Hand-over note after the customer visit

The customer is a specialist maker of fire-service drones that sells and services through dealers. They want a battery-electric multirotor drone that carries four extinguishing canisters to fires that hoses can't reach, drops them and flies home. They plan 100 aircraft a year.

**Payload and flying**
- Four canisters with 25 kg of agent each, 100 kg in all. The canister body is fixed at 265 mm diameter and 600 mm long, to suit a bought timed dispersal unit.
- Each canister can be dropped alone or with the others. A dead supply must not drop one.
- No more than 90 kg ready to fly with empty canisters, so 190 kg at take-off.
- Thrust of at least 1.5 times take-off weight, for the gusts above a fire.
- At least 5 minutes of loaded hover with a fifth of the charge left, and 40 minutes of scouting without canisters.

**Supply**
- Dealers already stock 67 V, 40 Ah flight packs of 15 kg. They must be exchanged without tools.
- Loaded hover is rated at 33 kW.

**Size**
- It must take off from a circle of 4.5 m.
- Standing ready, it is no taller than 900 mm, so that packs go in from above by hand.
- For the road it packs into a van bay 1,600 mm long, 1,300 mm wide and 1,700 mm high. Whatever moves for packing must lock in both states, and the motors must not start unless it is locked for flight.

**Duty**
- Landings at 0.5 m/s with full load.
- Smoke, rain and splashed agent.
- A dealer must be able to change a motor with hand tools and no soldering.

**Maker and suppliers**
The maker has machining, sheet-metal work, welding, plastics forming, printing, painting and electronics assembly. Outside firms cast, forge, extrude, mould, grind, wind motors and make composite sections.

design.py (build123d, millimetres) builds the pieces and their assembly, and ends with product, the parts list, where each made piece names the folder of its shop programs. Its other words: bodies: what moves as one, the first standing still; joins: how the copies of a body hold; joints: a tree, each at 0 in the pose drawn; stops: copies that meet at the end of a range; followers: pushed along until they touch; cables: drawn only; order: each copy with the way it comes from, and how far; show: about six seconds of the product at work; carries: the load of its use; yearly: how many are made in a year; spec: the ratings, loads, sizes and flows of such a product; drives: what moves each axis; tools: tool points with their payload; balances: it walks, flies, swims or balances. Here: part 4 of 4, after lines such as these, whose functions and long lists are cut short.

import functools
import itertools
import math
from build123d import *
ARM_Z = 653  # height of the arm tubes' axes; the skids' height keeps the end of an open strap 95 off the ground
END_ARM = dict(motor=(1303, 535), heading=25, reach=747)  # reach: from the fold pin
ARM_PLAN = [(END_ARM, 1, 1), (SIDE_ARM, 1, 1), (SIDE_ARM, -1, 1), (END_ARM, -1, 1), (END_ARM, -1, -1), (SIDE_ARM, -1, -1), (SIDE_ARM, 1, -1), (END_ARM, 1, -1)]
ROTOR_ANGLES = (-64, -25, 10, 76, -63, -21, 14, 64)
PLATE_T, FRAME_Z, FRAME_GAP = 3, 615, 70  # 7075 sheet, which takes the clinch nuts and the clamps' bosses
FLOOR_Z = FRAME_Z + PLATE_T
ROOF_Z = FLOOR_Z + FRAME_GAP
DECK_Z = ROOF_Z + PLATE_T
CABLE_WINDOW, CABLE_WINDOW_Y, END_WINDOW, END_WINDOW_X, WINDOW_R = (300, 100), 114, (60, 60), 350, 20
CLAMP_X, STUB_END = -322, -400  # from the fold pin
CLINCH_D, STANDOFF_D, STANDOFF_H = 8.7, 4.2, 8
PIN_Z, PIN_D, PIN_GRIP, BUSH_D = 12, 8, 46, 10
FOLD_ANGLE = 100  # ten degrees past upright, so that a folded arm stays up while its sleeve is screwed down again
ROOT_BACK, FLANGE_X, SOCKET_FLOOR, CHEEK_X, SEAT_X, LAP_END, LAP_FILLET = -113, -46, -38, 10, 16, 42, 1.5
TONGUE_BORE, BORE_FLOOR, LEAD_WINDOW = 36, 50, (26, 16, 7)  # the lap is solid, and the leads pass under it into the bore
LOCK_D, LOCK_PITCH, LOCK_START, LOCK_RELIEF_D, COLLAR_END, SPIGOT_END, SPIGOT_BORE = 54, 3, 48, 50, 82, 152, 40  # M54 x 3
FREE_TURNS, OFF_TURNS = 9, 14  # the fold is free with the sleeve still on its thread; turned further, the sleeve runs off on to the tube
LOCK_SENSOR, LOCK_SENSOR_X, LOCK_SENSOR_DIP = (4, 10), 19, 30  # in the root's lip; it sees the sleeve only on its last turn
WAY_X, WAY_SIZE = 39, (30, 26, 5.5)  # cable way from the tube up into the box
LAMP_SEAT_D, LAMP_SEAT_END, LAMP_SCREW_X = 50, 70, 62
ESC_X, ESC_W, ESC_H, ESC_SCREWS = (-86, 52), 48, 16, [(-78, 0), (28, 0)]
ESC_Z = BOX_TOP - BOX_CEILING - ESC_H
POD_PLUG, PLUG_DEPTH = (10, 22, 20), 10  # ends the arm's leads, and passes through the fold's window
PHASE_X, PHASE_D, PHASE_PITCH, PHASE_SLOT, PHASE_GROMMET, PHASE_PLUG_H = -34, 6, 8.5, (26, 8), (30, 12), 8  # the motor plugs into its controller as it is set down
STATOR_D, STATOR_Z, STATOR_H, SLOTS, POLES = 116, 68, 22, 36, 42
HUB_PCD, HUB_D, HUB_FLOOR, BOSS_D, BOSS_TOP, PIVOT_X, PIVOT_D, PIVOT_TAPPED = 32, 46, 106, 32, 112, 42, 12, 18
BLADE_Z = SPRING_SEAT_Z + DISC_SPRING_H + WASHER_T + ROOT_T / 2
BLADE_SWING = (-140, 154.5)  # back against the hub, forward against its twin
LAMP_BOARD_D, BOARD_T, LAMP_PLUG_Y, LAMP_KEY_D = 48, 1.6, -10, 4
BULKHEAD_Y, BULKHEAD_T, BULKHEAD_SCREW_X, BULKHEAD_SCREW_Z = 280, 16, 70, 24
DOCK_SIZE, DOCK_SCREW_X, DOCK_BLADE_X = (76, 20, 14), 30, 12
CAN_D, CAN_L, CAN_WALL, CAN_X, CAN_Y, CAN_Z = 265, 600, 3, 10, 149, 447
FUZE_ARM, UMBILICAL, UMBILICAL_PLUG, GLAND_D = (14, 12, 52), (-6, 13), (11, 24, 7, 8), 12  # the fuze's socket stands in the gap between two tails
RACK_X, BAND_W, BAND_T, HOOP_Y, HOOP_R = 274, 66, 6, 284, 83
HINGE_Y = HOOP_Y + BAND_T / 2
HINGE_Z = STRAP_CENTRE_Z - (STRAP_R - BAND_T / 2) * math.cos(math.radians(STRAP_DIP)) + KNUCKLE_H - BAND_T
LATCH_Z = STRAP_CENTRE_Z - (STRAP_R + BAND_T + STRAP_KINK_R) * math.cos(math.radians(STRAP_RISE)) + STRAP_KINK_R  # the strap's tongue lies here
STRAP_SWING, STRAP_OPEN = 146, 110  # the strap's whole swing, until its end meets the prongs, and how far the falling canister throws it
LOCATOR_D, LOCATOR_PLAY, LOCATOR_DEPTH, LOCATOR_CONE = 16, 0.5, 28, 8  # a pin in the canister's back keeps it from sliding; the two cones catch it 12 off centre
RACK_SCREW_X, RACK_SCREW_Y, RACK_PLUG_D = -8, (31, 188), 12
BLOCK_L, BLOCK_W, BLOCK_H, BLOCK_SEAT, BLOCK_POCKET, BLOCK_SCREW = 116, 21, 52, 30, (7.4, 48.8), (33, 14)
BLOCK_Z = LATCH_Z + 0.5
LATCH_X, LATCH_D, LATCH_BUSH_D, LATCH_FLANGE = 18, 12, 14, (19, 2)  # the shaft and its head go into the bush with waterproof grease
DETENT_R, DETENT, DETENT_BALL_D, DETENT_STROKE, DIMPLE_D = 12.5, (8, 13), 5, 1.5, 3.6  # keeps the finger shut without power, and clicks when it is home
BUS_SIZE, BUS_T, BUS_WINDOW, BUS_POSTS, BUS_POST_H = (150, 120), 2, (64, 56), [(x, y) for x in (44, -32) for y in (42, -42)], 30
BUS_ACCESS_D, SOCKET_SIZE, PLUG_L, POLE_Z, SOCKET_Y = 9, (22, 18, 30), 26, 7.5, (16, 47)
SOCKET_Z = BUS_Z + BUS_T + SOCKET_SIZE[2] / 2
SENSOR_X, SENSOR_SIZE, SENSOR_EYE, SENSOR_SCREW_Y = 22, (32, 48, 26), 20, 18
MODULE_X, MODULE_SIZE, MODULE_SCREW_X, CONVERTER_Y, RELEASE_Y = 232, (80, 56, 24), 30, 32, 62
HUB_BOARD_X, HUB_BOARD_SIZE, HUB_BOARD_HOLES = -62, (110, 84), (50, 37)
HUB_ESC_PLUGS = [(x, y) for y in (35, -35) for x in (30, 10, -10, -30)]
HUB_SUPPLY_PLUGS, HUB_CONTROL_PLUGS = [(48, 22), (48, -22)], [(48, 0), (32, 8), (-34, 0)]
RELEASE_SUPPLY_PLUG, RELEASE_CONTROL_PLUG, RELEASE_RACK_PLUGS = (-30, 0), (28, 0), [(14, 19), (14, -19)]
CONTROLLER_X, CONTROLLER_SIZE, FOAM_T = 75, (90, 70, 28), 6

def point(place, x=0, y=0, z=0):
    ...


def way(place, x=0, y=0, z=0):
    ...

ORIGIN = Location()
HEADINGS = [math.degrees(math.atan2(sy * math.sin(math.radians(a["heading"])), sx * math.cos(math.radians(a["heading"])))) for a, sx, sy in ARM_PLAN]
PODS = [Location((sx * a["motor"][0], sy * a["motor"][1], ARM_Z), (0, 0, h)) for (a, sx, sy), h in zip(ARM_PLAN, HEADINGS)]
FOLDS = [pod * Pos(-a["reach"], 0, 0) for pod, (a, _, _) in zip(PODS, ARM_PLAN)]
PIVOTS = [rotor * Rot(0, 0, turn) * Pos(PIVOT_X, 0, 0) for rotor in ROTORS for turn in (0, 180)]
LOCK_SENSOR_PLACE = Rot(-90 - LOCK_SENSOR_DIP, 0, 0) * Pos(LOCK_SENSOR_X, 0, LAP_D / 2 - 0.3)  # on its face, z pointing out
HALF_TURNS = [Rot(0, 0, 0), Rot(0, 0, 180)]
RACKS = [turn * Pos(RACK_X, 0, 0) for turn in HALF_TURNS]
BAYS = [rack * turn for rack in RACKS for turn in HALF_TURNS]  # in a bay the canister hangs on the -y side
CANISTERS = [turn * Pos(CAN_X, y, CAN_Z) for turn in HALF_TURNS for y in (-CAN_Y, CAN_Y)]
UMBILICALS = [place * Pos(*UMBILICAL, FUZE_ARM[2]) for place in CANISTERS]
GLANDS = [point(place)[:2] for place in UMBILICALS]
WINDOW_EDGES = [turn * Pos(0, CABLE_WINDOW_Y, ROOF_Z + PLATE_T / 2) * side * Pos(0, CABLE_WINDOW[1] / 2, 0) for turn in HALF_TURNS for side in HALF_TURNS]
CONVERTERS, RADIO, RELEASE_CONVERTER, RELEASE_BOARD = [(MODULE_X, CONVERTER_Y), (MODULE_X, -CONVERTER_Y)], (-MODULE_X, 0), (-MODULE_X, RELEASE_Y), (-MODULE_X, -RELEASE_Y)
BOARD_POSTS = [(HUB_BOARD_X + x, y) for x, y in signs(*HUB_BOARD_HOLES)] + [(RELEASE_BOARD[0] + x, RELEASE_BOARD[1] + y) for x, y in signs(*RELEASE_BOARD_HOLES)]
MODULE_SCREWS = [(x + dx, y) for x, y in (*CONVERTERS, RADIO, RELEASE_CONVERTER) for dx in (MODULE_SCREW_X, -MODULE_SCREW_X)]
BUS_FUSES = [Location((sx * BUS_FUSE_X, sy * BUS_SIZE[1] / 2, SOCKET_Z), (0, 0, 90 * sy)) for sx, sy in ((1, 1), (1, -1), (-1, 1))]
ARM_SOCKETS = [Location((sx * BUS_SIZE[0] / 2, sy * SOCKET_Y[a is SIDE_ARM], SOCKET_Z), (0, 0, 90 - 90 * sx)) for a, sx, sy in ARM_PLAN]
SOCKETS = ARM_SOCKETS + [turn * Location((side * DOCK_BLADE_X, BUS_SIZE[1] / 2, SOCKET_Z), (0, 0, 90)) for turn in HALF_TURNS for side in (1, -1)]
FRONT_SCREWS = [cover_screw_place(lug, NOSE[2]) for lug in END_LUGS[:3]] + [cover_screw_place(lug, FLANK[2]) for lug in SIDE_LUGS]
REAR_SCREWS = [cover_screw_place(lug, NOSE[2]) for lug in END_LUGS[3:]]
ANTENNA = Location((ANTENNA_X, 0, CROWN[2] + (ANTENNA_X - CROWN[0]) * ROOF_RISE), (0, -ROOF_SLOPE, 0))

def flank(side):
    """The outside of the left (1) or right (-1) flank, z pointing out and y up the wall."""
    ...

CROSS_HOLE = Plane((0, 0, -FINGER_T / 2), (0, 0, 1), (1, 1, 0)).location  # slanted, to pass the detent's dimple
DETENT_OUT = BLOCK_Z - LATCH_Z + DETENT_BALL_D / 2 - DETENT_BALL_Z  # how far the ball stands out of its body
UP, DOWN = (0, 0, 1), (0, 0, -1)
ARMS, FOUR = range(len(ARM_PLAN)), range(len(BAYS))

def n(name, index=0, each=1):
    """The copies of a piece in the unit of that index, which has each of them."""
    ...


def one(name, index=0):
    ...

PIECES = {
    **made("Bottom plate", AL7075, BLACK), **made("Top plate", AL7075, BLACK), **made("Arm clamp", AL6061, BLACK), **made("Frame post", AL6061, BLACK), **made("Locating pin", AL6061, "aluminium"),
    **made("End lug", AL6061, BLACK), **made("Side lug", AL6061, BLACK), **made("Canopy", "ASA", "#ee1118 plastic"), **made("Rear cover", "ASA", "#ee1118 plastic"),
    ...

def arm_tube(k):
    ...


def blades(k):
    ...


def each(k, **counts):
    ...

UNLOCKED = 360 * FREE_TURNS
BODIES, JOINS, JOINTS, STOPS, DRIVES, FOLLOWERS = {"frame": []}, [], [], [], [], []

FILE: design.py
for k in ARMS:
    arm, sleeve, rotor, fold, lock = (f"{word} {k + 1}" for word in ("arm", "sleeve", "rotor", "fold", "lock"))
    BODIES[arm] = [arm_tube(k)] + each(k, Hinge_tongue=1, Hinge_bush=1, Sleeve_ring=1, Pod_clamp=1, Pinch_screw=3, Lamp_board=1, Lamp_lens=1, Lamp_screw=2, Controller_box=1, Speed_controller=1, Controller_screw=2,
                                       Phase_grommet=1, Box_lid=1, Lid_screw=2, Motor_base=1, Pod_screw=4, Stator=1, Bearing_outer_ring=2, Bearing_spacer=1, Bore_circlip=1,
                                       Tongue_dowel=1, Pod_peg=2, Pod_plug=1, Box_screw=2, Phase_plug=1)
    BODIES[sleeve] = n("Lock sleeve", k)
    BODIES[rotor] = each(k, Motor_shaft=1, Bearing_inner_ring=2, Inner_spacer=1, Shaft_cap=1, Cap_screw=1, Bell=1, Magnet_ring=1, Hub=1, Hub_screw=4, Blade_spring=2, Blade_washer=4, Tie_plate=1, Blade_screw=2)
    JOINS += [[one("Stub tube", k), one("Hinge root", k), "glue"], [arm_tube(k), one("Hinge tongue", k), "glue"], [one("Hinge bush", k), one("Hinge tongue", k), "glue"],
              [one("Pod clamp", k), arm_tube(k), "clamp"], [one("Stator", k), one("Motor base", k), "glue"], [one("Magnet ring", k), one("Bell", k), "glue"],
              [one("Fold clip", k), one("Fold pin", k), "snap"], [one("Bore circlip", k), one("Motor base", k), "snap"], [one("Lock sensor", k), one("Hinge root", k), "glue"],
              [one("Root dowel", k), one("Hinge root", k), "press"], [one("Tongue dowel", k), one("Hinge tongue", k), "press"], [one("Phase plug", k), one("Motor base", k), "glue"],
              [one("Pod plug", k), one("Speed controller", k), "press"]]
    JOINS += [[copy, one("Stub tube", k), "clamp"] for copy in each(k, Arm_clamp=1, Tube_trim=1)]
    JOINS += [[race, one("Motor base", k), "press"] for race in n("Bearing outer ring", k, 2)]
    # The sleeve locks the arm both ways: straight over the root's lip, and folded over the root's tooth.
    JOINTS += [{"name": fold, "type": "hinge", "on": "frame", "moves": arm, "at": point(FOLDS[k], z=PIN_Z), "axis": way(FOLDS[k], y=-1), "range": [0, FOLD_ANGLE], "after": {lock: UNLOCKED},
                "holds_by": [one("Lock sleeve", k), one("Hinge root", k)]},
               {"name": lock, "type": "screw", "on": arm, "moves": sleeve, "at": point(FOLDS[k], SEAT_X), "axis": way(FOLDS[k], x=1), "pitch": LOCK_PITCH, "range": [0, 360 * OFF_TURNS], "comes_out": True},
               {"name": rotor, "type": "hinge", "on": arm, "moves": rotor, "at": point(PODS[k], z=STATOR_Z), "axis": [0, 0, -1 if k % 2 else 1]}]
    STOPS += [{"joint": fold, "at": at, "between": [one("Hinge tongue", k), one("Hinge root", k)]} for at in (0, FOLD_ANGLE)]
    DRIVES.append({"joint": rotor, "by": [one("Stator", k), one("Magnet ring", k)], "rated": 14, "peak": 22, "speed": 3800 * 6, "brake": False})
    for side, copy in enumerate(blades(k)):
        name = f"blade {k + 1}{'ab'[side]}"
        BODIES[name] = [copy, one("Blade bush", 2 * k + side)]
        JOINS.append([one("Blade bush", 2 * k + side), copy, "press"])
        JOINTS.append({"name": name, "type": "hinge", "on": rotor, "moves": name, "at": point(PIVOTS[2 * k + side], z=BLADE_Z), "axis": [0, 0, -1 if k % 2 else 1], "range": list(BLADE_SWING),
                       "holds_by": [one("Blade washer", 4 * k + 2 * side), copy]})
for k in FOUR:
    latch, door, drop, detent = (f"{word} {k + 1}" for word in ("latch", "strap", "drop", "detent"))
    BODIES[latch] = each(k, Latch_shaft=1, Latch_finger=1, Cross_pin=1, Hook_pin=1, Servo_output=1)
    BODIES[detent] = n("Detent ball", k)
    BODIES[door] = each(k, Strap=1, Strap_knuckle=1, Strap_liner=1)
    BODIES[f"canister {k + 1}"] = each(k, Canister_shell=1, Canister_tail=1, Fill_seal=1, Fuze=1, Rivet_nut=3, Fuze_screw=3)
    JOINS += [[one("Latch bush", k), one("Latch block", k // 2), "glue"], [one("Cross pin", k), one("Latch finger", k), "press"], [one("Strap liner", k), one("Strap", k), "glue"],
              [one("Cradle", k), one("Rack hoop", k // 2), "glue"], [one("Steady", k), "Bottom plate-1", "glue"], [one("Strap knuckle", k), one("Strap", k), "weld"],
              [one("Hook pin", k), one("Latch finger", k), "press"], [one("Detent body", k), one("Latch block", k // 2), "glue"]]
    JOINS += [[copy, one("Rack hoop", k // 2), "press"] for copy in n("Strap pin", k, 2)]
    JOINS += [[copy, one("Canister shell", k), "crimp"] for copy in n("Rivet nut", k, 3)]
    # The strap lies on the finger and the canister in the strap; when the finger turns away, by its servo or by hand, both fall. The canister falls free: its slide has no guide and ends at the floor
    JOINTS += [{"name": latch, "type": "hinge", "on": "frame", "moves": latch, "at": point(BAYS[k], LATCH_X, 0, LATCH_Z), "axis": [0, 0, 1], "range": [0, 90]},
               {"name": door, "type": "hinge", "on": "frame", "moves": door, "at": point(BAYS[k], 0, -HINGE_Y, HINGE_Z), "axis": way(BAYS[k], x=-1), "range": [0, STRAP_SWING], "after": {latch: 90},
                "holds_by": [one("Latch finger", k), one("Strap", k)]},
               {"name": drop, "type": "slide", "on": "frame", "moves": f"canister {k + 1}", "at": point(CANISTERS[k], RACK_X - CAN_X), "axis": [0, 0, -1], "range": [0, 310], "comes_out": True},
               {"name": detent, "type": "slide", "on": "frame", "moves": detent, "at": point(BAYS[k], LATCH_X - DETENT_R, 0, BLOCK_Z), "axis": [0, 0, 1], "range": [DETENT_OUT - DETENT_STROKE, DETENT_OUT]}]
    FOLLOWERS.append({"joint": detent, "between": each(k, Detent_ball=1, Latch_finger=1), "toward": -1})
    STOPS.append({"joint": door, "at": STRAP_SWING, "between": [one("Strap", k), one("Rack hoop", k // 2)]})
    FOLLOWERS.append({"joint": drop, "between": each(k, Canister_shell=1, Strap=1, Strap_liner=1), "toward": 1})
    DRIVES.append({"joint": latch, "by": [one("Servo case", k), one("Servo output", k)], "rated": 3.5, "peak": 5, "speed": 400, "brake": False})
JOINS += [[copy, "Bottom plate-1", "press"] for copy in each(0, Rack_nut=8, Skid_nut=8)] + [[copy, "Top plate-1", "press"] for copy in n("Board standoff", 0, len(BOARD_POSTS))]
JOINS += [[copy, "Top plate-1", "glue"] for copy in n("Window trim", 0, 4)]
JOINS += [[copy, plate, "solder"] for copy in each(0, Power_socket=len(SOCKETS), Bus_fuse=len(BUS_FUSES)) for plate in n("Bus plate", 0, 2)]
JOINS += [[one(f"{kind} plug", k), one(f"{kind} socket", k), "press"] for kind, count in (("Power", len(SOCKETS)), ("Rack", 2)) for k in range(count)]  # plugs hold by their sprung contacts or their latch, and pull out by hand
JOINS += [["Left panel-1", "Canopy-1", "glue"], ["Right panel-1", "Canopy-1", "glue"], ["Damping pad-1", "Top plate-1", "glue"], ["Flight controller-1", "Damping pad-1", "glue"]]


# ---------------------------------------------------------------- order of assembly
def put(copies, direction=None, travel=None):
    step = {"put": [copies] if isinstance(copies, str) else list(copies)}
    return step if direction is None else {**step, "from": list(direction), "travel": travel}


def group(name, *steps):
    return {"group": name, "steps": list(steps)}


def arm_steps(k):
    """Motor, controller box and pod are built on the bench, and the whole arm goes on to its root. The shaft is in its bearings before the magnets reach the stator."""
    out, back, left, right = (way(FOLDS[k], **{axis: sign}) for axis, sign in (("x", 1), ("x", -1), ("y", 1), ("y", -1)))
    outer, inner, lamp_screws, pegs, washers = n("Bearing outer ring", k, 2), n("Bearing inner ring", k, 2), n("Lamp screw", k, 2), n("Pod peg", k, 2), n("Blade washer", k, 4)
    return [group(f"bell {k + 1}", put(n("Bell", k)), put(n("Magnet ring", k), DOWN, 35), put(n("Motor shaft", k), DOWN, 50), put(n("Hub", k), UP, 10), put(n("Hub screw", k, 4), UP, 35)),
            group(f"motor {k + 1}", put(n("Motor base", k)), put([outer[0], inner[0]], UP, 45), put(n("Bearing spacer", k), UP, 35), put(n("Inner spacer", k), UP, 35), put([outer[1], inner[1]], UP, 25),
                  put(n("Bore circlip", k), UP, 10), put(n("Phase plug", k), UP, 55), put(n("Stator", k), UP, 50), put(f"@bell {k + 1}", UP, 50), put(n("Shaft cap", k), DOWN, 20), put(n("Cap screw", k), DOWN, 30)),
            group(f"box {k + 1}", put(n("Controller box", k)), put(n("Speed controller", k), DOWN, 25), put(n("Controller screw", k, 2), UP, 15), put(n("Phase grommet", k), UP, 10),
                  put(n("Box lid", k), DOWN, 10), put(n("Lid screw", k, 2), DOWN, 15), put(n("Pod plug", k), DOWN, 20)),
            group(f"arm {k + 1}", put(n("Hinge tongue", k)), put(n("Hinge bush", k), right, 45), put(n("Sleeve ring", k), out, 115), put(n("Lock sleeve", k), out, 145), put(arm_tube(k), out, 85),
                  put(n("Tongue dowel", k), UP, 15), put(n("Pod clamp", k), out, 85), put(pegs[0], left, 15), put(pegs[1], right, 15),
                  put(n("Pinch screw", k, 3), left, 30), put(n("Lamp board", k), out, 10), put(n("Lamp lens", k), out, 25), put(lamp_screws[0], left, 12), put(lamp_screws[1], right, 12),
                  put(f"@box {k + 1}", UP, 25), put(n("Box screw", k, 2), DOWN, 80), put(f"@motor {k + 1}", UP, 20), put(n("Pod screw", k, 4), DOWN, 105)),
            put(f"@arm {k + 1}", out, 70), put(n("Fold pin", k), left, 60), put(n("Fold clip", k), UP, 25),
            put(n("Blade spring", k, 2), UP, 25), put(washers[0::2], UP, 25),
            *[step for side, copy in enumerate(blades(k)) for step in (group(f"blade {k + 1}{'ab'[side]}", put(copy), put(n("Blade bush", 2 * k + side), UP, 25)), put(f"@blade {k + 1}{'ab'[side]}", UP, 25))],
            put(washers[1::2], UP, 10), put(n("Tie plate", k), UP, 10), put(n("Blade screw", k, 2), UP, 25)]


def rack_steps(r):
    bays = (2 * r, 2 * r + 1)
    steps = [put(n("Latch block", r)), *[put(each(k, Detent_body=1, Detent_ball=1), DOWN, 20) for k in bays], put(n("Latch bush", r, 2), UP, 60), put(n("Latch shaft", r, 2), UP, 70)]
    for k in bays:
        steps += [put(each(k, Servo_case=1, Servo_output=1), UP, 25), put(n("Servo screw", k, 4), UP, 45)]
    for k in bays:
        steps += [put(n("Hanger", k), way(BAYS[k], y=-1), 20), put(n("Block screw", k, 2), way(BAYS[k], y=-1), 20)]
    steps += [put(n("Rack hoop", r), UP, 290), put(n("Hanger screw", r, 4), DOWN, 15), put(n("Locating pin", r, 2), DOWN, 20), put(n("Locator screw", r, 2), UP, 25), put(n("Cradle", r, 2), DOWN, 60)]
    from_below = [[0, 0, -60], way(RACKS[r], x=300)]
    return [group(f"rack {r + 1}", *steps), put(f"@rack {r + 1}", DOWN, 30), {"put": n("Rack screw", r, 4), "path": from_below}, {"put": n("Rack plug", r), "path": from_below}]


def canister_steps(k):
    aft = way(CANISTERS[k], x=-1)
    return [group(f"canister {k + 1}", put(n("Canister shell", k)), put(n("Rivet nut", k, 3), aft, 15), put(n("Canister tail", k), aft, 90), put(n("Fill seal", k), aft, 20),
                  put(n("Fuze", k), aft, 410), put(n("Fuze screw", k, 3), aft, 25)),
            {"put": [f"@canister {k + 1}"], "path": [[0, 0, -LOCATOR_DEPTH], way(CANISTERS[k], x=CAN_L)]},
            {"put": n("Umbilical plug", k), "path": [[0, 0, 45], [0, math.copysign(400, GLANDS[k][1]), 0]]},
            group(f"strap {k + 1}", put(n("Strap", k)), put(n("Strap knuckle", k), UP, 20), put(n("Strap liner", k), UP, 20)), put(f"@strap {k + 1}", DOWN, 70),
            *[put(copy, way(BAYS[k], x=side), 30) for copy, side in zip(n("Strap pin", k, 2), (1, -1))],
            group(f"finger {k + 1}", put(n("Latch finger", k)), put(n("Hook pin", k), UP, 15)), put(f"@finger {k + 1}", DOWN, 20), put(n("Cross pin", k), way(BAYS[k] * CROSS_HOLE, z=1), 35)]


ORDER = [put("Bottom plate-1"), put(each(0, Rack_nut=8, Skid_nut=8), UP, 10), put(n("Rack socket", 0, 2), DOWN, 20), put(n("Socket nut", 0, 2), UP, 20),
         put(n("Umbilical gland", 0, 4), DOWN, 20), put(n("Gland nut", 0, 4), UP, 20),
         put(each(0, Arm_clamp=8, Bulkhead=2, Frame_post=3), UP, 20), put(each(0, Plate_screw=32, Floor_screw=7), DOWN, 20), put(n("End lug", 0, 6) + n("Side lug", 0, 4), UP, 20), put(n("Lug screw", 0, 10), DOWN, 15),
         put(["Camera-1", "Rangefinder-1"], UP, 20), put(n("Sensor screw", 0, 4), DOWN, 15), put(n("Bus post", 0, 4), UP, 20), put(n("Post screw", 0, 4), DOWN, 15),
         group("bus", put("Bus plate-1"), put(each(0, Power_socket=len(SOCKETS), Bus_fuse=len(BUS_FUSES)), UP, 20), put("Bus plate-2", UP, 20)), put("@bus", UP, 50), put(n("Bus screw", 0, 4), UP, 50),
         group("landing gear", put("Skid-1"), put(n("Splice", 0, 2), (0, 1, 0), 180), put("Skid-2", (0, 1, 0), 180)), put("@landing gear", DOWN, 20), put(n("Skid bolt", 0, 8), DOWN, 50), put(n("Steady", 0, 4), DOWN, 20)]
for k in ARMS:
    ORDER += [group(f"stub {k + 1}", put(n("Hinge root", k)), put(n("Lock sensor", k), way(FOLDS[k] * LOCK_SENSOR_PLACE, z=1), 15), put(n("Stub tube", k), way(FOLDS[k], x=-1), 85), put(n("Root dowel", k), UP, 15)),
              put(f"@stub {k + 1}", way(FOLDS[k], x=1), 300), put(n("Stub peg", k), UP, 20), put(n("Clamp screw", k, 3), UP, 30), put(n("Tube trim", k), way(FOLDS[k], x=-1), 10)]
ORDER += [put(n("Power plug", k), way(place, x=1), 20) for k, place in enumerate(SOCKETS)]
ORDER += [group("deck", put("Top plate-1"), put(n("Board standoff", 0, len(BOARD_POSTS)), DOWN, 15), *[put(n("Window trim", k), way(edge, y=-1), 10) for k, edge in enumerate(WINDOW_EDGES)],
                put(each(0, Converter=2, Release_converter=1, Radio=1, Damping_pad=1), UP, 20), put(n("Module screw", 0, len(MODULE_SCREWS)), DOWN, 15),
                put(["Flight controller-1", "Hub board-1", "Release board-1"], UP, 20), put(n("Board screw", 0, len(BOARD_POSTS)), UP, 15)),
          put("@deck", UP, 20), put(n("Plate screw", 1, 32) + n("Deck screw", 0, 7), UP, 20), put(n("Battery connector", 0, 2), UP, 20), put(n("Connector screw", 0, 4), UP, 30)]
for k, turn in enumerate(HALF_TURNS):
    ORDER += [put(n("Battery holder", k), way(turn, y=1), 30), put(n("Holder screw", 2 * k, 2), way(turn, x=1), 20), put(n("Holder screw", 2 * k + 1, 2), way(turn, x=-1), 20)]
ORDER += [step for k in ARMS for step in arm_steps(k)]
ORDER += [group("canopy", put("Canopy-1"), put("Left panel-1", -flank(1).z_dir, 15), put("Right panel-1", -flank(-1).z_dir, 15), put("Antenna-1", way(ANTENNA, z=1), 20), put("Antenna nut-1", way(ANTENNA, z=-1), 20)),
          {"put": ["Rear cover-1"], "path": [[-7.2, 0, 36], [0, 0, 200]]}, {"put": ["@canopy"], "path": [[7.2, 0, 36], [0, 0, 250]]}]
ORDER += [put(n("Cover screw", k), way(place, z=1), 15) for k, place in enumerate(FRONT_SCREWS + REAR_SCREWS)]
ORDER += rack_steps(0) + rack_steps(1) + [step for k in FOUR for step in canister_steps(k)] + [put(n("Battery", 0, 2), UP, 290)]
ORDER += [put(n("Battery screw", k), way(turn, x=1), 20) for k, turn in enumerate(HALF_TURNS)]


# ---------------------------------------------------------------- cables
# Main rail: two 18S packs in parallel, 67 V, 500 A in loaded hover and 1100 A for seconds. Each pack's connector feeds the insulated bus plates through two plugs and four 25 mm2 leads; plus is the upper plate.
#   Each pack reports its voltage, current, charge and temperature on a CAN cable; the flight controller won't arm on one pack, and lands at a fifth of the charge.
# Rotors 1 to 8: each has its speed controller in its pod, two 8 AWG leads from its socket on the bus and a throttle cable from the hub board, which share a woven sleeve through the fold and end in the pod plug.
#   The motors have no brake and no encoder. Each lamp takes 12 V, 0.06 A from its pod's speed controller. Each fold's lock sensor has a cable to the hub board, behind a resetting fuse.
# Avionics rail: two converters, each on its own bus fuse, and either enough, give 12 V, 1.5 A through fuses and diodes on the hub board to the flight controller; this feeds radio, antenna, camera and rangefinder on their own cables.
# Release rail: a converter and bus fuse of its own, 24 V, 10 A, through a fuse and a switch for each rack on the release board, to the four servos: 6 A with all four turning, 9.2 A with all stalled.
# Fuzes: the flight controller sets each delay from the rangefinder's height through an umbilical; the falling canister pulls the plug, which starts its timer.
# Stop: the flight controller's arm line gates all eight throttle lines on the hub board, and rises only with all eight sleeves home; its height interlock gates the release rail. Each pack is switched off at its own switch.
def run(d, colour, *points):
    return {"d": d, "finish": f"{colour} rubber", "through": list(points)}


def via(body, place, at, heading):
    return [body, point(place, *at), way(place, *heading)]


def fixed(at, heading, place=ORIGIN):
    return via("frame", place, at, heading)


def along_arm(k, y, z, plug_x):
    """From the stub's inner end, in waves that the fold pulls straight, under the fold pin and through the tube, up into the pod plug."""
    arm, fold, pod, ahead, plug_z = f"arm {k + 1}", FOLDS[k], PODS[k], (1, 0, 0), ESC_Z - POD_PLUG[2]
    waves = [fixed((STUB_END + (FLANGE_X - STUB_END) * i / 6, y, z + lift), ahead, fold) for i, lift in enumerate((0, 21, -5, 21, -5, 21))]
    return [*waves, fixed((FLANGE_X, y, z), ahead, fold), fixed((0, y, z), ahead, fold), via(arm, fold, (BORE_FLOOR + 4, y, z), ahead),
            via(arm, pod, (plug_x - plug_z + z, y, z), ahead), via(arm, pod, (plug_x, y, plug_z), UP)]


def from_hub(k, shift):
    """From an arm's plug on the hub board down through the deck toward its stub."""
    (plan, sx, sy), (plug_x, plug_y) = ARM_PLAN[k], HUB_ESC_PLUGS[(0, 1, 2, 3, 7, 6, 5, 4)[k]]
    x, lane = HUB_BOARD_X + plug_x + shift, (76 if plan is END_ARM else 96) + shift
    return [fixed((x, plug_y, HUB_TOP), UP), fixed((x + sx * 8, sy * 56, HUB_TOP + 14), (sx * 0.4, sy, 0)),
            fixed((110 if sx > 0 else -125, sy * lane, ROOF_Z - 6), (sx * 0.7, 0, -0.7)), fixed((160 * sx, sy * (lane - 40), ARM_Z - 14), (sx, -sy * 0.3, 0))]


CABLES, HUB_TOP = [], ROOF_Z + STANDOFF_H + BOARD_T + 7
for k in ARMS:
    arm, pod, fold = f"arm {k + 1}", PODS[k], FOLDS[k]
    for colour, pole in (("red", 1), ("black", -1)):
        CABLES.append(run(6.5, colour, fixed((PLUG_L, 0, pole * POLE_Z), (1, 0, 0), ARM_SOCKETS[k]), *along_arm(k, 3.6 * pole, -6, WAY_X - 2)))
    CABLES.append(run(3, "grey", *from_hub(k, -1), *along_arm(k, 0, -12.5, WAY_X + 3)))
    CABLES.append(run(1.5, "brown", *from_hub(k, 2), *[fixed((x, 9.5, -5.5), (1, 0, 0), fold) for x in (STUB_END, LOCK_SENSOR_X - 6)], fixed((0, 0, -LOCK_SENSOR[1]), UP, fold * LOCK_SENSOR_PLACE)))
    CABLES.append(run(2.5, "white", via(arm, pod, (ESC_X[1] - 3, LAMP_PLUG_Y, ESC_Z), DOWN), via(arm, pod, (ESC_X[1] - 3, LAMP_PLUG_Y, 14), DOWN), via(arm, pod, (ESC_X[1] + 11, LAMP_PLUG_Y, 0), (1, 0, 0)),
                      via(arm, pod, (LAMP_SEAT_END, LAMP_PLUG_Y, 0), (1, 0, 0))))
    CABLES += [run(4.5, colour, *[via(arm, pod, (x, y, STATOR_Z - 4), (-1, 0, 0)) for x in (PHASE_X - PHASE_GROMMET[1] / 2, 13 - STATOR_D / 2)]) for colour, y in (("yellow", -PHASE_PITCH), ("blue", 0), ("orange", PHASE_PITCH))]
for turn, side, (colour, pole) in itertools.product(HALF_TURNS, (1, -1), (("red", 1), ("black", -1))):
    x, inward = pole * DOCK_BLADE_X + 5 * side, (0, -1, 0)
    CABLES.append(run(9, colour, fixed((x, BULKHEAD_Y - DOCK_SIZE[1] / 2, DECK_Z + 9), inward, turn), fixed((x, CABLE_WINDOW_Y + CABLE_WINDOW[1] / 2 + 2, DECK_Z + 9), inward, turn),
                      fixed((side * DOCK_BLADE_X, BUS_SIZE[1] / 2 + PLUG_L, SOCKET_Z + pole * POLE_Z), inward, turn)))
CONTROLLER_Z, MODULE_FACE, RELEASE = DECK_Z + FOAM_T + 10, MODULE_X - MODULE_SIZE[0] / 2, Pos(*RELEASE_BOARD, HUB_TOP)
CONTROLLER_BACK, CONTROLLER_SIDE = CONTROLLER_X - CONTROLLER_SIZE[0] / 2, CONTROLLER_SIZE[1] / 2
for r, rack in enumerate(RACKS):
    for bay in BAYS[2 * r:2 * r + 2]:
        CABLES.append(run(3, "black", fixed((LATCH_X, 0, BLOCK_Z + BLOCK_H + 29.2), UP, bay), fixed((RACK_SCREW_X, 0, FRAME_Z - 32), UP, rack)))
    sx = 1 - 2 * r
    rise = [fixed((110, -110, ROOF_Z), (-0.7, -0.2, 0.7)), fixed((-60, -125, DECK_Z + 25), (-1, 0, 0))] if sx > 0 else [fixed((-105, -120, ROOF_Z), (0.3, -0.3, 1))]
    CABLES.append(run(5, "blue", fixed((RACK_SCREW_X, 0, FRAME_Z + 14), UP, rack), fixed((sx * 225, -8, ROOF_Z - 10), (-sx, -0.4, 0)), *rise,
                      fixed((RELEASE_RACK_PLUGS[r][0] + 45, RELEASE_RACK_PLUGS[r][1] - 15, 30), (-1, 0.4, 0), RELEASE), fixed((*RELEASE_RACK_PLUGS[r], 0), DOWN, RELEASE)))

for fuse, (x, y) in zip(BUS_FUSES, (*CONVERTERS, RELEASE_CONVERTER)):
    sx, sy = math.copysign(1, x), math.copysign(1, y)
    for colour, pole in (("red", 1), ("black", -1)):
        CABLES.append(run(3, colour, fixed((0, 0, pole * POLE_Z), (1, 0, 0), fuse), fixed((sx * 65, sy * (86 + 2 * pole), ROOF_Z - 2), (sx * 0.8, 0, 0.6)),
                          fixed((sx * 140, sy * (72 + 2 * pole), DECK_Z + 12), (sx, -sy * 0.5, 0)), fixed((sx * MODULE_FACE, y + sy * (12 + 2 * pole), DECK_Z + 10), (sx, 0, 0))))
for plug_x, plug_y in HUB_SUPPLY_PLUGS:
    CABLES.append(run(4, "red", fixed((MODULE_FACE, plug_y, DECK_Z + 12), (-1, 0, 0)), *[fixed((x, plug_y, DECK_Z + 46), (-1, 0, 0)) for x in (120, 10)], fixed((HUB_BOARD_X + plug_x, plug_y, HUB_TOP), DOWN)))
for i, (plug_x, plug_y) in enumerate(HUB_CONTROL_PLUGS):
    CABLES.append(run(4, "grey", fixed((HUB_BOARD_X + plug_x, plug_y, HUB_TOP), UP), fixed((HUB_BOARD_X + plug_x + 16 + 6 * i, plug_y - 3 * i, HUB_TOP + 14 + 6 * i), (1, 0, 0)),
                      fixed((CONTROLLER_BACK, (0, 8, -8)[i], CONTROLLER_Z + 12), (1, 0, 0))))
for turn, side in zip(HALF_TURNS, (1, -1)):
    CABLES.append(run(3, "violet", fixed((side * DOCK_SCREW_X, BULKHEAD_Y - DOCK_SIZE[1] / 2, DECK_Z + 6), (0, -1, 0), turn), fixed((CONTROLLER_X + 25, side * 90, CONTROLLER_Z + 8), (0, -side, 0)),
                      fixed((CONTROLLER_X + 25, side * CONTROLLER_SIDE, CONTROLLER_Z + 8), (0, -side, 0))))
for place, (x, y) in zip(UMBILICALS, GLANDS):
    side, lane = math.copysign(1, y), CONTROLLER_BACK + 18 + x
    CABLES.append(run(4, "yellow", fixed((0, 0, UMBILICAL_PLUG[1]), UP, place), fixed((x, y, FRAME_Z - 22), UP), fixed((x, y, FLOOR_Z + 8), UP), fixed((lane - 12, y - side * 8, ARM_Z - 3), (1, -side * 0.4, 0.5)),
                      fixed((lane + 6, side * 118, ROOF_Z), (0, -side * 0.5, 1)), fixed((lane, side * 70, CONTROLLER_Z + 8), (0, -side, 0)), fixed((lane, side * CONTROLLER_SIDE, CONTROLLER_Z + 8), (0, -side, 0))))
CABLES += [
    run(5, "red", fixed((-MODULE_X - MODULE_SIZE[0] / 2, RELEASE_Y, DECK_Z + 12), (-1, 0, 0)), fixed((-MODULE_X - 65, RELEASE_Y - 25, DECK_Z + 25), (0, -1, 0.3)),
        fixed((RELEASE_SUPPLY_PLUG[0] - 8, 25, 25), (0.4, -1, 0), RELEASE), fixed((*RELEASE_SUPPLY_PLUG, 0), DOWN, RELEASE)),
    run(4, "grey", fixed((CONTROLLER_BACK, -28, CONTROLLER_Z + 12), (-1, 0, 0)), fixed((-40, -28, HUB_TOP + 40), (-1, 0, 0)), fixed((RELEASE_CONTROL_PLUG[0] + 35, 5, 32), (-1, -0.2, 0), RELEASE), fixed((*RELEASE_CONTROL_PLUG, 0), DOWN, RELEASE)),
    run(4, "black", fixed((CONTROLLER_BACK, 28, CONTROLLER_Z + 12), (-1, 0, 0)), fixed((-40, 28, HUB_TOP + 40), (-1, 0, 0)), fixed((-120, 28, HUB_TOP + 40), (-1, 0, 0)), fixed((-MODULE_FACE, 10, DECK_Z + 12), (-1, 0, 0))),
    run(3, "black", fixed((0, 0, -12), DOWN, ANTENNA), fixed((200, 12, 760), (-0.7, 0, -0.7)), fixed((CONTROLLER_X + CONTROLLER_SIZE[0] / 2, 20, CONTROLLER_Z), (-1, 0, 0))),
    *[run(3, "green", fixed((side * SENSOR_X, SENSOR_SIZE[1] / 2, FLOOR_Z + 14), (0, 1, 0)), fixed((side * SENSOR_X, 70, FLOOR_Z + 14), (0, 1, 0)), fixed((45 + 6 * side, 105, ROOF_Z - 15), UP),
          fixed((CONTROLLER_X + 10 * side, 65, CONTROLLER_Z), (0, -1, 0)), fixed((CONTROLLER_X + 10 * side, CONTROLLER_SIDE, CONTROLLER_Z), (0, -1, 0))) for side in (1, -1)],
]


def spin(turns):
    return {f"rotor {k + 1}": 360 * turns for k in ARMS}


def every(word, value, units):
    return {f"{word} {k + 1}": value for k in units}


ACROSS = {f"rotor {k + 1}": 360 * 9 + ((HEADINGS[k] + 90 - ROTOR_ANGLES[k]) * (-1) ** k) % 360 for k in ARMS}
SHOW = [{"move": spin(3), "seconds": 1.2, "steady": True}, {"move": {**spin(4), **every("latch", 90, FOUR)}, "seconds": 0.4, "steady": True},
        {"move": {**spin(8), **every("strap", STRAP_OPEN, FOUR)}, "seconds": 1.6, "steady": True},
        {"move": ACROSS, "seconds": 0.8},
        {"move": {**{f"blade {k + 1}{side}": turn * (-1) ** k for k in ARMS for side, turn in (("a", 85), ("b", -85))}, **every("lock", UNLOCKED, ARMS)}, "seconds": 1.2},
        {"move": every("fold", FOLD_ANGLE, ARMS), "seconds": 1.5}, {"move": every("lock", 0, ARMS), "seconds": 0.6}]

product = {
    "name": "Firefighting octocopter with four extinguisher canisters", "yearly": 100,
    "pieces": PIECES, "bodies": BODIES, "joins": JOINS, "joints": JOINTS, "stops": STOPS, "followers": FOLLOWERS, "drives": DRIVES, "cables": CABLES, "order": ORDER, "show": SHOW, "balances": True,
    # The 25 kg of water-based agent in each canister (1.12 kg a litre, so 22.3 of its 23.9 litres) is the payload, and is not drawn.
    "tools": [{"on": one("Canister shell", k), "at": point(CANISTERS[k], 324), "payload_kg": 25} for k in FOUR],
    # A strap carries the full canister's 265 N and the 280 N with which cradle and steady press on it.
    "carries": [{"on": n("Strap", k), "newtons": 550} for k in FOUR],
    "spec": {"grams": 90000, "volts": 67, "watts": 33000, "size": [None, None, 885],
             "loads": [{"on": one("Hub", k), "newtons": 415, "way": [0, 0, 1], "at": point(PODS[k], z=HUB_FLOOR)} for k in (0, 1)]},
}
